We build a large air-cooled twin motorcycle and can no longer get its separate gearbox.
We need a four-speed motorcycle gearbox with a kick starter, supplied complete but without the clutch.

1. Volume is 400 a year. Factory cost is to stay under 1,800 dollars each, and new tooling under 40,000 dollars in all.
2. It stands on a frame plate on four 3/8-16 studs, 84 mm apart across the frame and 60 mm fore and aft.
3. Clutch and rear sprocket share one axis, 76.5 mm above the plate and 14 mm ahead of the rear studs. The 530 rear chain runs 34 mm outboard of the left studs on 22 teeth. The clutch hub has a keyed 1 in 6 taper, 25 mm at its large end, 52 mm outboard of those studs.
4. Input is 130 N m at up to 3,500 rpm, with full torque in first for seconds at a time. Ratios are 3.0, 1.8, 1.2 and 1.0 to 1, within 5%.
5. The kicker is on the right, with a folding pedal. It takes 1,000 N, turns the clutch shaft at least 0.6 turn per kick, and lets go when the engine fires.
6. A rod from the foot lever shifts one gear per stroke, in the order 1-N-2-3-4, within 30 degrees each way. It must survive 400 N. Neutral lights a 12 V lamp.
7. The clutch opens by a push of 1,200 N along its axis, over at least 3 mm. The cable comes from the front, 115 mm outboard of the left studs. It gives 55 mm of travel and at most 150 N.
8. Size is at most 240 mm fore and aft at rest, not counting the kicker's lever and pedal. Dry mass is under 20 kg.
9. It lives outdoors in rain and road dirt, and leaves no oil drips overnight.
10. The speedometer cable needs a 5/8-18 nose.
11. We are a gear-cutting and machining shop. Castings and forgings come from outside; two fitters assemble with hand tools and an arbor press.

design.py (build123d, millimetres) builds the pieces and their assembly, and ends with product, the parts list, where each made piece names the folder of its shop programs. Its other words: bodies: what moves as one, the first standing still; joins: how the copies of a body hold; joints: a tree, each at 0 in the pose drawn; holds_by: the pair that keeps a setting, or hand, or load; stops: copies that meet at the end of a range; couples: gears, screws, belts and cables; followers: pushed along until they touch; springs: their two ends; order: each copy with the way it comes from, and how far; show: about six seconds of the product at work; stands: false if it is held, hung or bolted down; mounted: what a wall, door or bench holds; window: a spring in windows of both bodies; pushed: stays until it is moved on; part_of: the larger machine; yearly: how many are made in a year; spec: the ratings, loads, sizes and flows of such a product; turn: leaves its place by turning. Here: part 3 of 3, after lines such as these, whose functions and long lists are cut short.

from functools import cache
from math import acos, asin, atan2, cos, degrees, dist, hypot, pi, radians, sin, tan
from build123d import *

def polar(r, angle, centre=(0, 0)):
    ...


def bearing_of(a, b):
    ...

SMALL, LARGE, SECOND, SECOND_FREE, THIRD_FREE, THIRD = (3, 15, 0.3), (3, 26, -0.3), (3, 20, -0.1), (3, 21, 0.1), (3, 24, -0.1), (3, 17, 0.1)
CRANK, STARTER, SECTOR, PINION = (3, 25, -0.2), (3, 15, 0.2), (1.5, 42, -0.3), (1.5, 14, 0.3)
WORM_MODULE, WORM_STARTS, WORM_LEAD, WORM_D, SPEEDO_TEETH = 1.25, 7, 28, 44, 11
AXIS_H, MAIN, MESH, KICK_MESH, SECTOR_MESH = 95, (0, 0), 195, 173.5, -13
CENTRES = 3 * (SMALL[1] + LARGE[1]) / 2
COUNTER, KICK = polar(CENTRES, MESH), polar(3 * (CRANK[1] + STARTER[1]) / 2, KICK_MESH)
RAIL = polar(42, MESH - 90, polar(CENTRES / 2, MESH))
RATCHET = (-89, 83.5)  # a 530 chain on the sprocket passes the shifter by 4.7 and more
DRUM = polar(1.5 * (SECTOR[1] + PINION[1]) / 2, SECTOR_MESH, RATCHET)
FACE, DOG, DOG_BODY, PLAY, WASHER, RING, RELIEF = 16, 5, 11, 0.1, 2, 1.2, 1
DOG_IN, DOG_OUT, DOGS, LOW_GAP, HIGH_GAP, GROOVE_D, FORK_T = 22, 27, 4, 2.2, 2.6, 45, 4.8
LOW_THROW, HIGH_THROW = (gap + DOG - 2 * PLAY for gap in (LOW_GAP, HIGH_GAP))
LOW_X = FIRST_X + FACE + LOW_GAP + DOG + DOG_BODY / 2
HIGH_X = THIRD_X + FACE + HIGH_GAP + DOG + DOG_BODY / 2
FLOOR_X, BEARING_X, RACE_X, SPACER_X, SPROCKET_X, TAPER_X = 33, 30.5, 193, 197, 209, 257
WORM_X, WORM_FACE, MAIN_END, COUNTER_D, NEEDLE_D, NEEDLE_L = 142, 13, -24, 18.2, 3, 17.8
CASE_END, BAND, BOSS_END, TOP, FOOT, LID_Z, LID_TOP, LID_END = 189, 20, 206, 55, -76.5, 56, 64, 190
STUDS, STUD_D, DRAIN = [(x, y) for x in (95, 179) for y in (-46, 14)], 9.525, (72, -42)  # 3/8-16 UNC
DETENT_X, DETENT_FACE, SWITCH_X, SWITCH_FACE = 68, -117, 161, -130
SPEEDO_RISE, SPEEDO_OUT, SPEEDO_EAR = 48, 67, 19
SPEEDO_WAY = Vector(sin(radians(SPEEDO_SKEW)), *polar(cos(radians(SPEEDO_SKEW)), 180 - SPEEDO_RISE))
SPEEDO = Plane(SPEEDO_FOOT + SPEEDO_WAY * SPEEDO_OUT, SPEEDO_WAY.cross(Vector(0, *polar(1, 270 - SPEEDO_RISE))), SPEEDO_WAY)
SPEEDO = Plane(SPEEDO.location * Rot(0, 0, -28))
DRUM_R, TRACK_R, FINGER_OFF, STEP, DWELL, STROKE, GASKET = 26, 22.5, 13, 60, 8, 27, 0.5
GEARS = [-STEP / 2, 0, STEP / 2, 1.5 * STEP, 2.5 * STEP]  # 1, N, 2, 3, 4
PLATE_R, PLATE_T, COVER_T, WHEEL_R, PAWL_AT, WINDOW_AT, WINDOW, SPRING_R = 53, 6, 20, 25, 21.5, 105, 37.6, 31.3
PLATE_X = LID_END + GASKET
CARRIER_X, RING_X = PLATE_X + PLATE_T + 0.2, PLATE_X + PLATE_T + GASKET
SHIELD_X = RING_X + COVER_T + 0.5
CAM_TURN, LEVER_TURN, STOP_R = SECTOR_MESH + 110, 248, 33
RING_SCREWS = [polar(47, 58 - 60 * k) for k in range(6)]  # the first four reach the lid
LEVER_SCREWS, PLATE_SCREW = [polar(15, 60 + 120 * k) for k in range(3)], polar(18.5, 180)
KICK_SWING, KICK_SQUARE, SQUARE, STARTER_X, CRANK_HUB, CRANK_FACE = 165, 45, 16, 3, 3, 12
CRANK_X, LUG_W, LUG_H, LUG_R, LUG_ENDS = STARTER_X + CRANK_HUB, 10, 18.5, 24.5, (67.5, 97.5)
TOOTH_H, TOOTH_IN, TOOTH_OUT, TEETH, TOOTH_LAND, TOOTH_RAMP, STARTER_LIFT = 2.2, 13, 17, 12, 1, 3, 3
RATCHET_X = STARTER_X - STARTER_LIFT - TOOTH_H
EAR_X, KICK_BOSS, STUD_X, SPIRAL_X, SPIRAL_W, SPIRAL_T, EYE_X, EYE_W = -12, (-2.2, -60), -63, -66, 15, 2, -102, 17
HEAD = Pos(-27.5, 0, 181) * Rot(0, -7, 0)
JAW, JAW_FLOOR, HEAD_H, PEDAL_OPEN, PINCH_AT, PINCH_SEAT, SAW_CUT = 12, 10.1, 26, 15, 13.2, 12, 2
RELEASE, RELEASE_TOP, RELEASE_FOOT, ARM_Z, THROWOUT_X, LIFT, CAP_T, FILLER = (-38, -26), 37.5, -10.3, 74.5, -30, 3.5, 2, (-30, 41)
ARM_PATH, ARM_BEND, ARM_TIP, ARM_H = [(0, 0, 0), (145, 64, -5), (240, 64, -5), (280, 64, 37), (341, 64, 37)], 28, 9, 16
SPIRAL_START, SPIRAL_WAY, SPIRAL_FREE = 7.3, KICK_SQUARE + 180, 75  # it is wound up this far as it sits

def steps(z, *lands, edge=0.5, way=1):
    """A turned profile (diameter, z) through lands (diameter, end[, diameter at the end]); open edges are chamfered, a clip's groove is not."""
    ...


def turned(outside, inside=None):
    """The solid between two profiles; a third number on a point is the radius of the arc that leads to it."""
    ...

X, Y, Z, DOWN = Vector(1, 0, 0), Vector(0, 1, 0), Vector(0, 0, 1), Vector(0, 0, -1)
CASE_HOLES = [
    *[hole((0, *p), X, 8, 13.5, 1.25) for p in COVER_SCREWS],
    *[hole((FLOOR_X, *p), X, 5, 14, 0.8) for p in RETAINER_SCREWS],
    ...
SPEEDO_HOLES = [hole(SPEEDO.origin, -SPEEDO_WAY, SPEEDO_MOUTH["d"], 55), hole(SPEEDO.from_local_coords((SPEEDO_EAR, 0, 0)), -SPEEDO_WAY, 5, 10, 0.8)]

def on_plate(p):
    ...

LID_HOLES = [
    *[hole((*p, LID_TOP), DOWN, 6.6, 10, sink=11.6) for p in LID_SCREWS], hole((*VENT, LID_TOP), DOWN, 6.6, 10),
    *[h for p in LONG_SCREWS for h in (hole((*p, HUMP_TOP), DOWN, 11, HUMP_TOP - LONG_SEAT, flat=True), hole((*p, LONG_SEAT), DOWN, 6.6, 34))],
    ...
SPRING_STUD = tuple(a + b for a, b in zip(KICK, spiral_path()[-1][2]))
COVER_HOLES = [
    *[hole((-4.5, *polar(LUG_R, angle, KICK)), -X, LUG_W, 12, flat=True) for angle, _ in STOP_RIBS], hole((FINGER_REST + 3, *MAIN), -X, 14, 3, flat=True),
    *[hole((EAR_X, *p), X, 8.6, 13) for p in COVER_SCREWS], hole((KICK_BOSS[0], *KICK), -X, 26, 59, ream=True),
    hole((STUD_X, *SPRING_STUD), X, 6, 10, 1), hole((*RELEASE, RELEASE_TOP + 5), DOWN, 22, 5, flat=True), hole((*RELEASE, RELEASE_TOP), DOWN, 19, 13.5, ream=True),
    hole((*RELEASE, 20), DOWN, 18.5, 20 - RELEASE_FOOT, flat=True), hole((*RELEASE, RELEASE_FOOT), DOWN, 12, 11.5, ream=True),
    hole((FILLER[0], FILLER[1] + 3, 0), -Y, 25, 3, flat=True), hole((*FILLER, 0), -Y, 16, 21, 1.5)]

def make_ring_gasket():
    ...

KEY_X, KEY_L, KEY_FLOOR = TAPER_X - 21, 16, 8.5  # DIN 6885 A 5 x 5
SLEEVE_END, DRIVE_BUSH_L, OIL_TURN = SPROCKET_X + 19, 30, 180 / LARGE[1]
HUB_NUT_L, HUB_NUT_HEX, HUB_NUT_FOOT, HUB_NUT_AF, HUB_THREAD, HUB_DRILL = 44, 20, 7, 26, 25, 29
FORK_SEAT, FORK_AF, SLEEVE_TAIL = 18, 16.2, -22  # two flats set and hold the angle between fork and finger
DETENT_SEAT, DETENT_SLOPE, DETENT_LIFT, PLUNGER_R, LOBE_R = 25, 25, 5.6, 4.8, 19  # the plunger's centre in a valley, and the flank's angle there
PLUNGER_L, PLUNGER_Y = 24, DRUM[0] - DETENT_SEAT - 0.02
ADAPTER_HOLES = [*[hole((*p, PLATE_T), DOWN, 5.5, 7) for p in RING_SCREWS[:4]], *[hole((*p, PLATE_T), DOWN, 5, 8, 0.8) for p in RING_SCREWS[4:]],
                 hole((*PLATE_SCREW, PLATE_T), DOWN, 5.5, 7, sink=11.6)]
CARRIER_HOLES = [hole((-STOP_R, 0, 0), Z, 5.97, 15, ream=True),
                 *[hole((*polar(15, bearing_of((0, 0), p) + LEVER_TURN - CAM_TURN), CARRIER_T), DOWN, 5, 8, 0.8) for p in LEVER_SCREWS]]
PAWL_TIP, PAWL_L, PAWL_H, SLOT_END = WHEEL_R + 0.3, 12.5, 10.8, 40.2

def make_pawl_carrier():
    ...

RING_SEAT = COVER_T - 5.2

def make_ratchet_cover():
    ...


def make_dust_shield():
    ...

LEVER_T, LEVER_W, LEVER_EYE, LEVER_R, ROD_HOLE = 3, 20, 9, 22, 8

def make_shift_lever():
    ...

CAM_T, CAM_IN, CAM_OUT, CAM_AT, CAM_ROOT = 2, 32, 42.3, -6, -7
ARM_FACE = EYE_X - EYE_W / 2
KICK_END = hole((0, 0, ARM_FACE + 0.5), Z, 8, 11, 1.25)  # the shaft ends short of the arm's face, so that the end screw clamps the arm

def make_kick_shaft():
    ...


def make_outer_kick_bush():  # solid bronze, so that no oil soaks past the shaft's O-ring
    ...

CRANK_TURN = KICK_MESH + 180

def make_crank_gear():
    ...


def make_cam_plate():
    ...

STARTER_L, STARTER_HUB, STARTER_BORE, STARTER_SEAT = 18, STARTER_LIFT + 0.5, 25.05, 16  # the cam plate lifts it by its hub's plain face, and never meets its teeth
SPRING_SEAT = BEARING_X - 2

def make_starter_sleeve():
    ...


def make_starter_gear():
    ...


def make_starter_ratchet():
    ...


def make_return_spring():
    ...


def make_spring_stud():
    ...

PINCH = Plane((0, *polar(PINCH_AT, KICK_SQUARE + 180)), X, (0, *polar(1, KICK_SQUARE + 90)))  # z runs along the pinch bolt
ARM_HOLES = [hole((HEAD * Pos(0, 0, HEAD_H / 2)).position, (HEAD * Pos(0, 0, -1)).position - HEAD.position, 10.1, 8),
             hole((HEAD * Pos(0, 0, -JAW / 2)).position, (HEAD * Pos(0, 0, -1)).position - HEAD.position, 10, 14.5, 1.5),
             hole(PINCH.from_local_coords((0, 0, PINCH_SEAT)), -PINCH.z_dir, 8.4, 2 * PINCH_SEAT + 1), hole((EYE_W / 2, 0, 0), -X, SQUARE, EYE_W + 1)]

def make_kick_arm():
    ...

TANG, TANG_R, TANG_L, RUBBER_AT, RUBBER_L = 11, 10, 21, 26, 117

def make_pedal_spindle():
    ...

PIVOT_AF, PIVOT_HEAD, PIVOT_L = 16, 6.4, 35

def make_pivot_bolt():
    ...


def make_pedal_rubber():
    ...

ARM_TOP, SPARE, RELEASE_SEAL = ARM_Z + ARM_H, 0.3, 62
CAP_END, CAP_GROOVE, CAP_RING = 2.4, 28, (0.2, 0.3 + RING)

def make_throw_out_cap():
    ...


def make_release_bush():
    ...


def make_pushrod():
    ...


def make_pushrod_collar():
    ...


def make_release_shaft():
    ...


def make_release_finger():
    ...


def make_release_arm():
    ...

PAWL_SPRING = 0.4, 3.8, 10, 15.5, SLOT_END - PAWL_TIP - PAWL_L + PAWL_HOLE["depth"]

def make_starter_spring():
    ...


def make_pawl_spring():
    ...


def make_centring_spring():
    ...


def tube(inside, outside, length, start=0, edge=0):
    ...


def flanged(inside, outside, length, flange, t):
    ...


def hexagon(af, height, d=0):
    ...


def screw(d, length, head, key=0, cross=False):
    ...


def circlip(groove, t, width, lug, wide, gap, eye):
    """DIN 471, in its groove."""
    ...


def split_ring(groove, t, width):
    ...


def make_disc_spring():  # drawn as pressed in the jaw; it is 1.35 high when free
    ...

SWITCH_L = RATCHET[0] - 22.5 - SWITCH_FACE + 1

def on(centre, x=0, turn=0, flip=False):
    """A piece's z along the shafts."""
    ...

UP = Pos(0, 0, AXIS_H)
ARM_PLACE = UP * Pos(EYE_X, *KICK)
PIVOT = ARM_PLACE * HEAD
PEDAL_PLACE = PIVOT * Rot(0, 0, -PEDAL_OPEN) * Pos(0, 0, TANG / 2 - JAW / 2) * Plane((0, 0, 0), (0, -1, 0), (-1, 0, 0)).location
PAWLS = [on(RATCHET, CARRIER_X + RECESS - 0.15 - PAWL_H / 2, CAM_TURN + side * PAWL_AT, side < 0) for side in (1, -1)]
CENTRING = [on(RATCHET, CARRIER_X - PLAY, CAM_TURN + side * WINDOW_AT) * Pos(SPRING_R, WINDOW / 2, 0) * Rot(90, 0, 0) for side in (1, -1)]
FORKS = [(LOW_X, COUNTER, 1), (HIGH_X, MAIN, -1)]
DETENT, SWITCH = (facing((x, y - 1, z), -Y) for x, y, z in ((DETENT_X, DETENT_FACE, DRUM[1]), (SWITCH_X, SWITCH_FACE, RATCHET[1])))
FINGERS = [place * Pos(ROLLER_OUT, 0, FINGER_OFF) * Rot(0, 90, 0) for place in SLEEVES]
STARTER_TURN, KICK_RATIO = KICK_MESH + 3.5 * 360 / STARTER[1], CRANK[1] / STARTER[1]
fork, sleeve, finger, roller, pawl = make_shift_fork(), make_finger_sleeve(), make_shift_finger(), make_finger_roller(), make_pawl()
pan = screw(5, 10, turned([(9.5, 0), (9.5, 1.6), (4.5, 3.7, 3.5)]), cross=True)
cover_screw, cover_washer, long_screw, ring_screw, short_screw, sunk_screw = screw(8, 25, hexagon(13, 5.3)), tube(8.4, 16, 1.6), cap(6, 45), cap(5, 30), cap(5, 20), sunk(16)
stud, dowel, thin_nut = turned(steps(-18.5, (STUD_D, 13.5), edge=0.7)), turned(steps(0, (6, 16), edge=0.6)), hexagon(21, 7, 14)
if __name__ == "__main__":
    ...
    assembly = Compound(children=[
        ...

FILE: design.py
        on(on_plate(PLATE_SCREW), PLATE_X + PLATE_T - 0.2) * sunk_screw,  # Countersunk screw
        on(RATCHET, CARRIER_X, CAM_TURN) * make_pawl_carrier(),  # Pawl carrier-1
        on(on_plate((-STOP_R, 0)), CARRIER_X - 3.4) * dowel,  # Dowel
        *[place * Pos(PAWL_TIP, 0) * pawl for place in PAWLS],  # Pawl
        *[place * Pos(SLOT_END, 0) * Rot(0, -90, 0) * make_pawl_spring() for place in PAWLS],  # Pawl spring
        *[place * make_centring_spring() for place in CENTRING],  # Centring spring
        on(RATCHET, PLATE_X + PLATE_T, CAM_TURN) * make_ring_gasket(),  # Ring gasket-1
        on(RATCHET, RING_X, CAM_TURN) * make_ratchet_cover(),  # Ratchet cover-1
        *[on(on_plate(p), RING_X + RING_SEAT) * ring_screw for p in RING_SCREWS[:4]],  # Long ratchet screw
        *[on(on_plate(p), RING_X + RING_SEAT) * short_screw for p in RING_SCREWS[4:]],  # Short ratchet screw
        on(RATCHET, SHIELD_X, LEVER_TURN) * make_dust_shield(),  # Dust shield-1
        on(RATCHET, SHIELD_X + 1, LEVER_TURN) * make_shift_lever(),  # Shift lever-1
        *[on(RATCHET, SHIELD_X + 1 + LEVER_T, LEVER_TURN) * Pos(*p) * pan for p in LEVER_SCREWS],  # Pan screw
        UP * SPEEDO.location * Pos(SPEEDO_EAR, 0, 3) * pan,  # Pan screw
        on(MAIN) * make_starter_sleeve(),  # Starter sleeve-1
        on(MAIN, STARTER_X + STARTER_SEAT) * make_starter_spring(),  # Starter spring-1
        on(MAIN, STARTER_X, STARTER_TURN, True) * make_starter_gear(),  # Starter gear-1
        on(MAIN, RATCHET_X, MESH) * make_starter_ratchet(),  # Starter ratchet-1
        on(MAIN, RATCHET_X - 21) * hexagon(24, 8, 16),  # Mainshaft nut-1

        on(KICK, 0, SPIRAL_WAY) * make_kick_shaft(),  # Kick shaft-1
        on(KICK, KICK_BOSS[0]) * flanged(20, 26, 25, 32, 3),  # Kick bush-1
        on(KICK, KICK_BOSS[1], flip=True) * make_outer_kick_bush(),  # Outer kick bush-1
        on(KICK, -50.3) * Torus(9.25, 0.75),  # Kick O-ring-1
        on(KICK, KICK_BOSS[1] - 4.35) * circlip(19, 1.2, 2.6, 4, 4, 3.6, 2),  # Kick clip-1
        on(KICK, STARTER_X - CAM_T, CAM_AT) * make_cam_plate(),  # Cam plate-1
        on(KICK, CRANK_X, CRANK_TURN) * make_crank_gear(),  # Crank gear-1
        on(KICK, SPIRAL_X) * make_return_spring(),  # Return spring-1
        on(SPRING_STUD, STUD_X, flip=True) * make_spring_stud(),  # Spring stud-1
        ARM_PLACE * make_kick_arm(),  # Kick arm-1
        ARM_PLACE * PINCH.location * Rot(180, 0, 0) * Pos(0, 0, PINCH_SEAT) * screw(8, 35, hexagon(13, 5.3)),  # Pinch bolt-1
        ARM_PLACE * PINCH.location * Pos(0, 0, PINCH_SEAT) * cover_washer,  # Pinch washer-1
        ARM_PLACE * PINCH.location * Pos(0, 0, PINCH_SEAT + 1.6) * hexagon(13, 6.8, 8),  # Pinch nut-1
        on(KICK, ARM_FACE, flip=True) * tube(8.4, 24, 2),  # Kick arm washer-1
        on(KICK, ARM_FACE - 2, flip=True) * screw(8, 12, turned(steps(0, (13, 8), edge=0.3)), 6),  # Kick arm screw-1

        PEDAL_PLACE * make_pedal_spindle(),  # Pedal spindle-1
        PEDAL_PLACE * Pos(0, 0, RUBBER_AT) * make_pedal_rubber(),  # Pedal rubber-1
        PIVOT * Pos(0, 0, TANG - JAW / 2) * make_disc_spring(),  # Disc spring-1
        PIVOT * Pos(0, 0, HEAD_H / 2) * tube(10.5, 20, 2),  # Pivot washer-1
        PIVOT * Pos(0, 0, HEAD_H / 2 + 2) * split_ring(10.2, 2.2, 3.95),  # Lock washer-1
        PIVOT * Pos(0, 0, HEAD_H / 2 + 4.2) * make_pivot_bolt(),  # Pivot bolt-1
        UP * Pos(*RELEASE) * make_release_shaft(),  # Release shaft-1
        UP * Pos(*RELEASE, RELEASE_SEAL) * Torus(6.5, 0.75),  # Release O-ring-1
        UP * Pos(*RELEASE) * make_release_bush(),  # Release bush-1

        UP * Pos(*RELEASE, RELEASE_FOOT) * flanged(10, 12, 9, 18, 1),  # Foot bush-1
        UP * Pos(*RELEASE, -9.15) * circlip(9.6, 1, 1.8, 3.3, 3, 2.4, 1.5),  # Finger clip-1
        UP * Pos(*RELEASE) * make_release_finger(),  # Release finger-1
        UP * Pos(*RELEASE, ARM_Z + ARM_H / 2) * make_release_arm(),  # Release arm-1
        UP * Pos(*RELEASE, ARM_TOP) * Rot(0, 0, 20) * hexagon(16, 8.4, 10),  # Release nut-1
        on(MAIN) * make_pushrod(),  # Pushrod-1
        on(MAIN, THROWOUT_X + 15) * Torus(3.5, 0.75),  # Pushrod O-ring-1
        on(MAIN, THROWOUT_X) * make_pushrod_collar(),  # Pushrod collar-1
        on(MAIN, THROWOUT_X - 9) * tube(12, 26, 9, edge=0.3),  # Throw-out bearing-1
        on(MAIN, THROWOUT_X) * make_throw_out_cap(),  # Throw-out cap-1
        on(MAIN, THROWOUT_X + CAP_RING[0] + PLAY / 2) * split_ring(CAP_GROOVE - 4, RING, 2),  # Throw-out ring-1
    ])


def at(centre, x=0):
    return [x, centre[0], centre[1] + AXIS_H]


def spot(place, z=0):
    return list((place * Pos(0, 0, z)).position)


def copies(name, *numbers):
    return [f"{name}-{n}" for n in (range(1, numbers[0] + 1) if len(numbers) == 1 else numbers)]


def made(material, finish, *names, **more):
    return {name: {"folder": name.lower().replace(" ", "_").replace("-", "_"), "material": material, "finish": finish, **more} for name in names}


def bought(name, material, finish, *threads, **more):
    return {"bought": name, "material": material, "finish": finish, "threads": list(threads), **more}


def thread(male, d, pitch, start, end, place=Location(), **more):
    return {"male": male, "d": d, "pitch": pitch, "from": spot(place, start), "to": spot(place, end), **more}


def tapped(holes):
    return [thread(False, h["d"], h["pitch"], 0, h["depth"], Plane(h["at"], z_dir=h["along"]).location) for h in holes if h["pitch"]]


def hinge(name, centre, on_body="frame", **more):
    return {"name": name, "type": "hinge", "on": on_body, "moves": name, "at": at(centre, 100), "axis": [1, 0, 0], **more}


def slide(name, on_body, point, way, start, end, **more):
    return {"name": name, "type": "slide", "on": on_body, "moves": name, "at": point, "axis": list(way), "range": [start, end], **more}


def mesh(follows, drive, driven, driver, *pair):
    return {"follows": follows, "drive": drive, "ratio": -driver[1] / driven[1], "between": list(pair)}


def put(way, travel, *names):
    """One step for each name, or list of names."""
    return [{"put": n if isinstance(n, list) else [n], "from": list(way), "travel": travel} for n in names]


def led(name, *moves, **more):
    return [{"put": [name], "path": [list(move) for move in moves], **more}]


def group(name, *parts):
    return [{"group": name, "steps": [step for part in parts for step in part]}]


def first(name):
    return [{"put": [name]}]


def round_about(centre, angles):
    """Out of mesh, round the other shaft and up through the opening."""
    points = [polar(CENTRES, angles[0], centre), *[polar(CENTRES + 6.7, a, centre) for a in angles]]
    return [(0, q[0] - p[0], q[1] - p[1]) for p, q in zip(points, points[1:])] + [(0, 0, 90)]


def way_of(angle):
    return Vector(0, *polar(1, angle))


GEAR_STEEL, TOUGH_STEEL, BRIGHT, BLACK, ZINC, YELLOW = "case-hardening steel 16MnCr5", "alloy steel 42CrMo4", "bright steel", "blackened steel", "zinc steel", "#b5a24a zinc steel"
PIVOT_WAY = (HEAD * Pos(0, 0, 1)).position - HEAD.position
PEDAL_WAY = (PEDAL_PLACE * Pos(0, 0, 1)).position - PEDAL_PLACE.position
OVER_COUNTER, OVER_MAIN = round_about(COUNTER, (15, 30, 45, 60)), round_about(MAIN, (195, 180, 165, 150))
RELEASE_SWING, TAKE_UP, PAWL_MEETS, IN_STEP = 7.8, 16.5, STROKE - 10, 180 * LARGE[1] / SMALL[1]  # after IN_STEP of the mainshaft, first gear's dogs are in line again
PIECE_THREADS = {
    "Case": tapped(CASE_HOLES + SPEEDO_HOLES), "Lid": tapped(LID_HOLES), "Kicker cover": tapped(COVER_HOLES), "Kick arm": tapped(ARM_HOLES),
    "Mainshaft": [thread(True, 16, 1.5, MAIN_END, MAIN_END + 6.5), thread(True, 18, 1.5, TAPER_X + 3, TAPER_X + 24, left=True)],
    "Hub nut": [thread(False, 18, 1.5, 0, HUB_THREAD, left=True)],  # left hand, so that the drive tightens it
    "Detent bolt": [thread(True, 18, 1.5, -12, -2.5)], "Spring stud": [thread(True, 6, 1, -8.5, -2)], "Pivot bolt": [thread(True, 10, 1.5, -PIVOT_L, -21)],
    "Countershaft": [thread(True, 14, 1.5, CASE_END + 0.5, CASE_END + 10)], "Kick shaft": [thread(True, 14, 1.5, CRANK_X + CRANK_FACE + 2, CRANK_X + CRANK_FACE + 9), *tapped([KICK_END])],
    "Main drive gear": [thread(True, 36, 1.5, SPROCKET_X + 10.5, SLEEVE_END)], "Finger sleeve": [thread(True, 16, 1, SLEEVE_TAIL, -FORK_T / 2)],
    "Release shaft": [thread(True, 10, 1.5, ARM_TOP + 1.5, ARM_TOP + 10)], "Adapter plate": tapped(ADAPTER_HOLES), "Pawl carrier": tapped(CARRIER_HOLES)}

product = {
    "name": "Four-speed motorcycle gearbox with kick starter",
    "yearly": 400,
    "pieces": {
        **made("aluminium A356", "#b9b5b2 cast aluminium", "Case", "Lid", "Kicker cover"),
        **made("aluminium 6061-T6", "aluminium", "Ratchet cover"),
        **made("rubber NBR", "#5f9bd5 rubber", "Lid gasket"),
        **made("rubber NBR", "black rubber", "Cover gasket", "Plate gasket", "Ring gasket"),
        **made("rubber EPDM", "black rubber", "Pedal rubber"),
        **made(GEAR_STEEL, BRIGHT, "Mainshaft", "Main second gear", "Main third gear", "Main drive gear", "Cluster", "Counter first gear", "Counter second gear",
               "Counter third gear", "Dog clutch", "Countershaft", "Shift drum", "Drum pinion", "Sector gear", "Ratchet shaft", "Pawl", "Crank gear",
               "Starter gear", "Starter ratchet", "Cam plate", "Release finger", "Shift fork", "Sprocket spacer"),
        **made("bearing steel 100Cr6", BRIGHT, "Roller race", "Detent plunger", "Shift finger", "Finger roller"),
        **made("steel C45", BRIGHT, "Bearing housing", "Finger sleeve", "Pawl carrier", "Fork rail", "Drum spindle", "Pushrod collar", "Throw-out cap"),
        **made("steel C45", BLACK, "Hub nut", "Detent bolt", "Pushrod"),
        **made(TOUGH_STEEL, BLACK, "Sprocket", "Kick shaft", "Release shaft", "Pedal spindle"),
        **made(TOUGH_STEEL, BRIGHT, "Speedometer worm"),
        **made(TOUGH_STEEL, ZINC, "Pivot bolt"),
        **made(TOUGH_STEEL, "black paint", "Kick arm"),
        **made(TOUGH_STEEL, "#3a3a3c phosphated steel", "Release arm"),
        **made("steel C45", ZINC, "Adapter plate"),
        **made("mild steel S235", ZINC, "Retaining plate"),
        **made("structural steel S355", ZINC, "Shift lever"),
        **made("steel DC01", ZINC, "Dust shield"),
        **made("steel DC01", YELLOW, "Detent washer"),
        **made("steel DC01", YELLOW, "Hub washer", "Sprocket washer", set=True),
        **made("steel C45", YELLOW, "Spring stud"),
        **made("phosphor bronze", "bronze", "Gear bush", "Drive gear bush", "Starter sleeve", "Ratchet bush", "Outer kick bush"),
        **made("phosphor bronze", "chrome", "Release bush"),
        **made("spring steel", "#3a3a3c phosphated steel", "Return spring"),
        **made("spring steel", BRIGHT, "Drive washer", "Counter washer", "Shoulder washer", "Gear washer", "Starter spring", "Detent spring", "Pawl spring", "Centring spring"),
        "Mounting stud": bought("stud 3/8-16 UNC x 32, thread lock", "steel", BLACK, thread(True, STUD_D, 25.4 / 16, -18.5, 13.5)),
        "Lid screw": bought("raised countersunk screw ISO 7047 M6 x 20, thread lock", "steel", ZINC, thread(True, 6, 1, -3, -20)),
        "Vent screw": bought("breather screw M6 x 20", "steel", ZINC, thread(True, 6, 1, 0, -20)),
        "Drain plug": bought("screw plug DIN908 M12x1.5", "steel", YELLOW, thread(True, 12, 1.5, 0, -12)),
        "Filler plug": bought("screw plug DIN908 M16x1.5", "steel", ZINC, thread(True, 16, 1.5, 0, -12)),
        "Sprocket nut": bought("hex lock nut M36x1.5, 46 across flats, 9 high, thread lock", "steel", ZINC, thread(False, 36, 1.5, 0, 9)),
        "Fork nut": bought("hex lock nut M16x1, 19 across flats, 3 high, thread lock", "steel", ZINC, thread(False, 16, 1, 0, 3)),
        **{name: bought(f"flat sealing ring DIN 7603 {size} x 1.5", "copper", "copper") for name, size in (("Drain ring", "12 x 16"), ("Filler ring", "16 x 20"), ("Countershaft ring", "14 x 20"))},
        **{name: bought(f"shaft circlip DIN 471 {size}", "spring steel", BLACK, flexible=True)
           for name, size in (("Sector clip", "12 x 1, groove 11.5 x 1.1"), ("Kick clip", "20 x 1.2, groove 19 x 1.3"), ("Finger clip", "10 x 1, groove 9.6 x 1.1"))},
        "Clutch key": bought(f"parallel key DIN6885 A 5 x 5 x {KEY_L}", "steel C45", BRIGHT),
        "Snap ring": bought("circlip without lugs for a shaft of 35, 33 x 38.6 x 1.2", "spring steel", BLACK, flexible=True),
        "Spindle snap ring": bought("round wire snap ring DIN 7993 A10, on a shaft 10, wire 0.8", "spring steel", BLACK, flexible=True),
        "Lock washer": bought("spring lock washer M10, DIN 127 B", "spring steel", YELLOW),
        "Kick arm washer": bought("large plain washer ISO 7093 M8, 8.4 x 24 x 2", "steel", ZINC),
        "Dowel": bought("hardened dowel pin 6 m6 x 16, ISO 8734", "hardened steel", BRIGHT),
        "Throw-out ring": bought("circlip without lugs for a bore of 26.5, 24 x 28 x 1.2", "spring steel", BLACK, flexible=True),
        "Disc spring": bought("disc spring DIN 2093 B 20 x 10.2 x 0.8, fitted 1 high", "spring steel 51CrV4", "#3a3a3c phosphated steel"),
        "Needle bearing": bought(f"set of 22 bearing rollers {NEEDLE_D} x {NEEDLE_L}", "bearing steel 100Cr6", BRIGHT),
        "Rollers": bought("set of 44 bearing rollers 3.5 x 18", "bearing steel 100Cr6", BRIGHT),
        "Throw-out bearing": bought("thrust ball bearing 51101, 12 x 26 x 9", "bearing steel 100Cr6", BRIGHT),
        "Kick bush": bought("flanged sintered bush 20 x 26 x 25, flange 32 x 3", "sintered bronze", "bronze"),
        "Foot bush": bought("wrapped bush with collar 10 x 12 x 9, collar 18 x 1", "steel with sintered bronze and PTFE lining", "tin-plated steel"),
        "Oil seal": bought("rotary shaft seal 50 x 72 x 8, type A, nbr", "rubber", "black rubber"),
        "Sleeve seal": bought("lip seal for needle bearings G 25 x 32 x 4, nbr on a steel ring", "rubber", "black rubber"),
        "Switch washer": bought("fibre sealing washer 14 x 22 x 1", "vulcanised fibre", "#a3201c plastic"),
        "Neutral switch": bought("neutral switch M14x1.5, 12 V, earthed through its thread", "steel", ZINC, thread(True, 14, 1.5, 0, -SWITCH_L)),
        **{name: bought("neutral switch M14x1.5, 12 V, earthed through its thread", material, finish)
           for name, material, finish in (("Switch plunger", "steel", BRIGHT), ("Switch insulator", "bakelite", "#7a3412 plastic"), ("Switch terminal", "brass", "nickel"))},
        **{name: bought("speedometer drive unit, 11 teeth, 5/8-18 nose", "steel", finish) for name, finish in (("Speedometer take-off", ZINC), ("Speedometer pinion", BLACK))},
        **{name: {"bought": f"{size}, thread lock", "finish": finish} for name, size, finish in (
            ("Long lid screw", "ISO4762 M6x45", BLACK), ("Cover screw", "ISO4017 M8x25", "#4a4a4c phosphated steel"), ("Shaft nut", "ISO4035 M14x1.5", ZINC),
            ("Mainshaft nut", "ISO4035 M16x1.5", ZINC), ("Countersunk screw", "ISO10642 M5x16", ZINC), ("Rail screw", "ISO4026 M5x16", BLACK),
            ("Long ratchet screw", "ISO4762 M5x30", ZINC), ("Short ratchet screw", "ISO4762 M5x20", ZINC), ("Pan screw", "ISO7045 M5x10", ZINC),
            ("Pinch nut", "ISO4032 M8", "chrome"), ("Kick arm screw", "ISO4762 M8x12", ZINC), ("Release nut", "ISO4032 M10", "#3a3a3c phosphated steel"))},
        **{name: {"bought": size, "finish": finish} for name, size, finish in (
            ("Cover washer", "ISO7089 M8", BLACK), ("Pinch bolt", "ISO4017 M8x35", "chrome"), ("Pinch washer", "ISO7089 M8", "chrome"),
            ("Pivot washer", "ISO7089 M10", YELLOW), ("Bearing inner ring", "BEARING 6205", BRIGHT), ("Bearing outer ring", "BEARING 6205", BRIGHT))},
        **{f"{name} O-ring": {"bought": f"ORING {size}", "finish": "black rubber"} for name, size in (
            ("Rail", "9.5x1.5"), ("Spindle", "7.5x1.5"), ("Kick", "17x1.5"), ("Sleeve", "36x3.5"), ("Pushrod", "5.5x1.5"), ("Take-off", "15x1.5"), ("Release", "11.5x1.5"))},
        "Ratchet O-ring": {"bought": "ORING 13.5x1.5", "material": "rubber NBR", "finish": "black rubber"},
    },
    "bodies": {
        "frame": ["Case-1"],
        "main": ["Mainshaft-1", "Main second gear-1", "Gear bush-3", "Gear washer-3", "Snap ring-3", "Bearing inner ring-1", "Starter sleeve-1", "Starter ratchet-1",
                 "Mainshaft nut-1", "Clutch key-1", "Hub washer-1", "Hub nut-1"],
        "cluster": ["Cluster-1", "Counter third gear-1", "Speedometer worm-1", *[c for name in ("Gear bush", "Gear washer", "Snap ring", "Needle bearing") for c in copies(name, 2)]],
        "first": ["Counter first gear-1"], "second": ["Counter second gear-1"], "third": ["Main third gear-1"],
        "output": ["Main drive gear-1", *copies("Drive gear bush", 2), "Sleeve seal-1", "Sleeve O-ring-1", "Sprocket spacer-1", "Sprocket-1", "Sprocket washer-1", "Sprocket nut-1"],
        "speedometer": ["Speedometer pinion-1"], "low dogs": ["Dog clutch-1"], "high dogs": ["Dog clutch-2"],
        **{body: [f"{name}-{k}" for name in ("Shift fork", "Finger sleeve", "Fork nut", "Shift finger")] for k, body in ((1, "low fork"), (2, "high fork"))},
        "low roller": ["Finger roller-1"], "high roller": ["Finger roller-2"],
        "drum": ["Shift drum-1", "Drum pinion-1"], "detent": ["Detent plunger-1"], "switch": ["Switch plunger-1"], "ratchet": ["Ratchet shaft-1", "Ratchet O-ring-1", "Sector gear-1", "Sector clip-1"],
        "lever": ["Pawl carrier-1", "Dowel-3", "Dust shield-1", "Shift lever-1", *copies("Pan screw", 3)], "up pawl": ["Pawl-1"], "down pawl": ["Pawl-2"],
        "kick": ["Kick shaft-1", "Kick O-ring-1", "Kick clip-1", "Cam plate-1", "Crank gear-1", "Shaft nut-2", "Kick arm-1", "Pinch bolt-1",
                 "Pinch washer-1", "Pinch nut-1", "Kick arm washer-1", "Kick arm screw-1", "Disc spring-1", "Pivot washer-1", "Lock washer-1", "Pivot bolt-1"],
        "pedal": ["Pedal spindle-1", "Pedal rubber-1"], "starter": ["Starter gear-1"],
        "release": ["Release shaft-1", "Release O-ring-1", "Release finger-1", "Finger clip-1", "Release arm-1", "Release nut-1"],
        "pushrod": ["Pushrod-1", "Pushrod O-ring-1", "Pushrod collar-1", "Throw-out bearing-1", "Throw-out cap-1", "Throw-out ring-1"]},
    "joins": [
        *[[a, b, "press"] for a, b in (
            ("Dowel-1", "Case-1"), ("Dowel-2", "Case-1"), ("Dowel-3", "Pawl carrier-1"), ("Roller race-1", "Case-1"), ("Oil seal-1", "Case-1"), ("Sleeve seal-1", "Main drive gear-1"),
            ("Drive gear bush-1", "Main drive gear-1"), ("Drive gear bush-2", "Main drive gear-1"),
            ("Shift finger-1", "Finger sleeve-1"), ("Shift finger-2", "Finger sleeve-2"), ("Ratchet bush-1", "Lid-1"), ("Kick bush-1", "Kicker cover-1"),
            ("Outer kick bush-1", "Kicker cover-1"), ("Release bush-1", "Kicker cover-1"), ("Foot bush-1", "Kicker cover-1"),
            ("Pushrod collar-1", "Pushrod-1"), ("Throw-out bearing-1", "Pushrod collar-1"), ("Pedal rubber-1", "Pedal spindle-1"), ("Clutch key-1", "Mainshaft-1"))],
        ["Kick arm-1", "Kick shaft-1", "clamp"]],

    "joints": [
        *[hinge(name, MAIN) for name in ("main", "third", "output")], *[hinge(name, COUNTER) for name in ("cluster", "first", "second")],
        {"name": "speedometer", "type": "hinge", "on": "frame", "moves": "speedometer", "at": spot(UP * SPEEDO.location), "axis": list(SPEEDO_WAY)},
        slide("low fork", "frame", at(RAIL, LOW_X), X, -LOW_THROW, LOW_THROW), slide("high fork", "frame", at(RAIL, HIGH_X), X, -HIGH_THROW, HIGH_THROW),
        *[hinge(f"{name} roller", RAIL, f"{name} fork", at=spot(place), axis=list(way_of(bearing_of(RAIL, DRUM)))) for name, place in zip(("low", "high"), FINGERS)],
        hinge("low dogs", COUNTER, "low fork", at=at(COUNTER, LOW_X)), hinge("high dogs", MAIN, "high fork", at=at(MAIN, HIGH_X)),
        hinge("ratchet", RATCHET, range=[GEARS[0] / 3, GEARS[-1] / 3]),
        hinge("drum", DRUM, range=[-GEARS[-1], -GEARS[0]], holds_by=["Detent plunger-1", "Shift drum-1"]),
        slide("detent", "frame", at((PLUNGER_Y, DRUM[1]), DETENT_X), Y, -DETENT_LIFT, 0), slide("switch", "frame", spot(SWITCH), Y, 0, 2.1),
        hinge("lever", RATCHET, range=[-STROKE, STROKE]),
        *[slide(name, "lever", spot(place * Pos(PAWL_TIP, 0)), way_of(CAM_TURN + side * PAWL_AT), -2.9, 0) for name, place, side in zip(("up pawl", "down pawl"), PAWLS, (1, -1))],
        hinge("kick", KICK, range=[-KICK_SWING, 0]),
        # the starter gear rides on the mainshaft's sleeve, which has the same axis
        {"name": "starter", "type": "turn-slide", "on": "frame", "moves": "starter", "at": at(MAIN, STARTER_X), "axis": [1, 0, 0], "range": {"slide": [-STARTER_LIFT, 0], "turn": [0, KICK_RATIO * KICK_SWING]}},
        {"name": "pedal", "type": "hinge", "on": "kick", "moves": "pedal", "at": spot(PIVOT), "axis": list(PIVOT_WAY), "range": [0, 90], "holds_by": ["Disc spring-1", "Pedal spindle-1"]},
        {"name": "release", "type": "hinge", "on": "frame", "moves": "release", "at": [*RELEASE, AXIS_H], "axis": [0, 0, -1], "range": [0, RELEASE_SWING]},
        slide("pushrod", "frame", at(MAIN, THROWOUT_X), X, 0, LIFT + SPARE)],
    "couples": [
        mesh("first", "main", LARGE, SMALL, "Counter first gear-1", "Mainshaft-1"), mesh("second", "main", SECOND_FREE, SECOND, "Counter second gear-1", "Main second gear-1"),
        mesh("third", "cluster", THIRD_FREE, THIRD, "Main third gear-1", "Counter third gear-1"), mesh("output", "cluster", LARGE, SMALL, "Main drive gear-1", "Cluster-1"),
        {"follows": "speedometer", "drive": "cluster", "ratio": -WORM_STARTS / SPEEDO_TEETH, "between": ["Speedometer pinion-1", "Speedometer worm-1"]},
        {"follows": "low dogs", "drive": "cluster", "ratio": 1, "between": ["Dog clutch-1", "Cluster-1"]},
        {"follows": "high dogs", "drive": "main", "ratio": 1, "between": ["Dog clutch-2", "Mainshaft-1"]},
        mesh("ratchet", "drum", SECTOR, PINION, "Sector gear-1", "Drum pinion-1"),
        mesh("starter.turn", "kick", STARTER, CRANK, "Starter gear-1", "Crank gear-1")],

    "followers": [
        *[{"joint": f"{name} fork", "between": [f"Finger roller-{k}", "Shift drum-1"], "pushed": True} for k, name in ((1, "low"), (2, "high"))],
        {"joint": "detent", "between": ["Detent plunger-1", "Shift drum-1"], "toward": 1}, {"joint": "switch", "between": ["Switch plunger-1", "Sector gear-1"], "toward": 1},
        *[{"joint": name, "between": [f"Pawl-{k}", "Ratchet shaft-1", "Adapter plate-1"], "toward": -1} for k, name in ((1, "up pawl"), (2, "down pawl"))],
        {"joint": "starter.slide", "between": ["Starter gear-1", "Cam plate-1", "Starter ratchet-1"], "toward": -1},
        {"joint": "pushrod", "between": ["Throw-out cap-1", "Release finger-1"], "pushed": True}],
    "stops": [
        *[{"joint": "lever", "at": side * STROKE, "between": ["Dowel-3", "Adapter plate-1"]} for side in (-1, 1)],
        *[{"joint": "kick", "at": end, "between": ["Crank gear-1", "Kicker cover-1"]} for end in (-KICK_SWING, 0)],
        *[{"joint": "pedal", "at": end, "between": ["Pedal spindle-1", "Kick arm-1"]} for end in (0, 90)],
        {"joint": "release", "at": 0, "between": ["Release finger-1", "Kicker cover-1"]}, {"joint": "pushrod", "at": LIFT + SPARE, "between": ["Pushrod collar-1", "Mainshaft-1"]}],
    "springs": [
        {"copy": "Return spring-1", "from": ["kick", at(polar(SPIRAL_START + 2, SPIRAL_WAY, KICK), SPIRAL_X - SPIRAL_W / 2)], "to": ["frame", at(polar(5.5, 90, SPRING_STUD), SPIRAL_X - SPIRAL_W / 2)]},
        {"copy": "Starter spring-1", "from": ["starter", at(MAIN, STARTER_X + STARTER_SEAT)], "to": ["main", at(MAIN, SPRING_SEAT)]},
        {"copy": "Detent spring-1", "from": ["detent", at((PLUNGER_Y - PLUNGER_L, DRUM[1]), DETENT_X)], "to": ["frame", at((DETENT_FACE - 6, DRUM[1]), DETENT_X)]},
        *[{"copy": f"Pawl spring-{k}", "from": ["lever", spot(place * Pos(SLOT_END, 0))], "to": [name, spot(place * Pos(SLOT_END - PAWL_SPRING[-1], 0))]}
          for k, name, place in zip((1, 2), ("up pawl", "down pawl"), PAWLS)],
        *[{"copy": f"Centring spring-{k}", "from": ["frame", spot(place)], "to": ["lever", spot(place, WINDOW)], "window": True} for k, place in zip((1, 2), CENTRING)]],
    "order": [
        *first("Case-1"), *put(DOWN, 25, copies("Mounting stud", 4), "Drain ring-1", "Drain plug-1"), *put(Z, 15, copies("Dowel", 2)), *put(X, 40, "Roller race-1", "Rollers-1"),
        *group("drive gear", first("Main drive gear-1"), put(-X, 35, "Drive gear bush-1"), put(X, 60, "Drive gear bush-2", "Drive washer-1")),
        *led("@drive gear", (-60, 0, 0), (0, -25, 0), (0, 0, 120)),
        *group("third gear", first("Main third gear-1"), put(-X, 20, "Gear bush-3"), put(X, 20, "Gear washer-3", "Snap ring-3")),
        *group("cluster", first("Cluster-1"), put(X, 20, "Needle bearing-2"),  # grease holds the rollers
               put(-X, 110, "Needle bearing-1", "Speedometer worm-1", "Counter third gear-1", "Gear bush-2", "Counter second gear-1", "Gear washer-2", "Snap ring-2",
                   "Dog clutch-1", "Snap ring-1", "Gear washer-1", "Gear bush-1", "Counter first gear-1")),
        *led("@cluster", *OVER_MAIN), *put(Z, 100, ["Counter washer-1", "Shoulder washer-1"]), *put(-X, 210, "Countershaft-1"), *put(X, 25, "Countershaft ring-1", "Shaft nut-1"),
        *led("Main second gear-1", *OVER_COUNTER), *led("@third gear", *OVER_COUNTER), *led("Dog clutch-2", *OVER_COUNTER),
        *put(-X, 300, "Mainshaft-1"),  # the snap ring is spread over its spline
        *put(-X, 80, "Bearing housing-1", ["Bearing inner ring-1", "Bearing outer ring-1"], "Retaining plate-1", copies("Countersunk screw", 4)),
        *[step for k, (x, centre, way) in enumerate(FORKS, 1) for step in (
            *group(f"fork {k}", first(f"Finger sleeve-{k}"), put(way_of(bearing_of(RAIL, DRUM)), 20, f"Finger roller-{k}", f"Shift finger-{k}"), put(-X * way, 28, f"Shift fork-{k}", f"Fork nut-{k}")),
            *led(f"@fork {k}", way_of(bearing_of(centre, RAIL) + 25 * way) * 32, (0, 0, 80), turn={"at": at(centre), "axis": [1, 0, 0], "angle": 25 * way}))],
        *group("rail", first("Fork rail-1"), put(X, 10, "Rail O-ring-1")), *put(X, 160, "@rail"), *put(Z, 25, "Rail screw-1"),  # the O-ring goes in oiled
        *put(X, 100, "Drive washer-2", "Oil seal-1", "Sleeve seal-1", "Sleeve O-ring-1", "Sprocket spacer-1", "Sprocket-1", "Sprocket washer-1", "Sprocket nut-1"),
        *put(-X, 65, "Starter sleeve-1", "Starter spring-1", "Starter gear-1"), *put(way_of(MESH), 10, "Clutch key-1"),
        *put(-X, 30, "Starter ratchet-1", "Mainshaft nut-1"), *put(X, 30, "Hub washer-1", "Hub nut-1"),
        *group("pushrod", first("Pushrod-1"), put(-X, 30, "Pushrod O-ring-1", "Pushrod collar-1", "Throw-out bearing-1", "Throw-out cap-1"), put(X, 10, "Throw-out ring-1")),
        *put(-X, 345, "@pushrod"),
        *group("kick shaft", first("Kick shaft-1"), put(X, 80, "Kick O-ring-1", "Cam plate-1")), *group("release shaft", first("Release shaft-1"), put(Z, 40, "Release O-ring-1")),
        *group("cover", first("Kicker cover-1"), put(X, 30, "Kick bush-1"), put(-X, 30, "Outer kick bush-1"), put(Z, 70, "Foot bush-1", "Release bush-1"),
               put(X, 60, "Release finger-1"), put(Z, 95, "@release shaft"), put(X, 60, "Finger clip-1"), put(X, 120, "@kick shaft", "Crank gear-1", "Shaft nut-2"),
               put(-X, 50, "Kick clip-1")),
        *put(-X, 70, "Cover gasket-1", "@cover", copies("Cover washer", 9), copies("Cover screw", 9)),
        *group("carrier", first("Pawl carrier-1"), put(-X, 20, "Dowel-3"),
               *[step for k, side in ((1, 1), (2, -1)) for step in (put(-X, 15, f"Pawl spring-{k}"), led(f"Pawl-{k}", way_of(CAM_TURN + side * PAWL_AT) * -8, (-15, 0, 0)))]),
        *group("drum", first("Shift drum-1"), put(X, 15, "Drum pinion-1")), *group("spindle", first("Drum spindle-1"), put(-X, 10, "Spindle O-ring-1")),  # the O-ring goes in oiled
        *group("ratchet shaft", first("Ratchet shaft-1"), put(-X, 40, "Ratchet O-ring-1")),  # O-ring, journal, wheel and pawls go in greased
        *group("lid", first("Lid-1"), put(X, 25, "Ratchet bush-1"), led("Sector gear-1", (0, 5, 0), (0, 0, -60)), led("@drum", way_of(SECTOR_MESH) * 3.3, (0, 0, -60)),
               put(-X, 140, "@spindle"), put(X, 140, "Spindle snap ring-1", "Plate gasket-1", "Adapter plate-1", "Countersunk screw-5", "@ratchet shaft"), put(DOWN, 50, "Sector clip-1"),
               put(X, 40, copies("Centring spring", 2), "@carrier", "Ring gasket-1", "Ratchet cover-1", copies("Long ratchet screw", 4), copies("Short ratchet screw", 2),
                   "Dust shield-1", "Shift lever-1", copies("Pan screw", 3)),
               put(-Y, 60, "Detent plunger-1", "Detent spring-1", "Detent washer-1", "Detent bolt-1", "Switch washer-1",
                   ["Neutral switch-1", "Switch plunger-1", "Switch insulator-1", "Switch terminal-1"])),
        *put(Z, 90, "Lid gasket-1", "@lid", copies("Lid screw", 9), copies("Long lid screw", 2), "Vent screw-1"),
        *group("take-off", [{"put": ["Speedometer take-off-1", "Speedometer pinion-1"]}], put(-SPEEDO_WAY, 70, "Take-off O-ring-1")),
        *put(SPEEDO_WAY, 80, "@take-off", "Pan screw-4"),
        *group("return spring", first("Return spring-1"), put(DOWN, 15, "Spring stud-1")),  # the stud is screwed in with thread lock, and the spring wound up onto it
        *put(-X, 55, "@return spring", "Kick arm-1"), *put(-PINCH.z_dir, 40, "Pinch bolt-1"), *put(PINCH.z_dir, 15, "Pinch washer-1", "Pinch nut-1"), *put(-X, 30, "Kick arm washer-1", "Kick arm screw-1"),
        *group("pedal", first("Pedal spindle-1"), put(PEDAL_WAY, RUBBER_L, "Pedal rubber-1")), *put(PEDAL_WAY, 30, "Disc spring-1", "@pedal"),
        *put(PIVOT_WAY, 40, "Pivot washer-1", "Lock washer-1", "Pivot bolt-1"), *put(Z, 70, "Release arm-1", "Release nut-1"), *put(Y, 20, "Filler ring-1", "Filler plug-1")],
    "show": [
        {"move": {"kick": 0.3 - TAKE_UP}, "seconds": 0.3}, {"move": {"kick": -KICK_SWING, "main": KICK_RATIO * (KICK_SWING + 0.3 - TAKE_UP)}, "seconds": 0.8},  # shown with the ratchet's flanks a hair apart
        {"move": {"kick": 0, "main": IN_STEP}, "seconds": 0.8}, {"move": {"release": RELEASE_SWING}, "seconds": 0.4},
        {"move": {"lever": -PAWL_MEETS}, "seconds": 0.3}, {"move": {"lever": -STROKE, "drum": -GEARS[0]}, "seconds": 0.3},
        {"move": {"lever": 0, "release": 0}, "seconds": 0.5}, {"move": {"main": 5 * IN_STEP, "cluster": -720}, "seconds": 2.6, "steady": True}],
    "spec": {"use": "motorcycle, outdoor", "rpm": 3500, "grams": 17700, "mates": [["Mounting stud-1", "3/8-16"]],
             "loads": [{"joint": "kick", "newtons": 1000}, {"joint": "main", "newton_metres": 130}, {"joint": "lever", "newtons": 400}, {"joint": "release", "newtons": 150}],
             "work": [{"drive": "release", "by": "hand", "out": "pushrod", "travel": LIFT, "newtons": 1200}]},
    "stands": False, "mounted": copies("Mounting stud", 4), "part_of": "motorcycle",
}
for name, threads in PIECE_THREADS.items():
    product["pieces"][name]["threads"] = threads
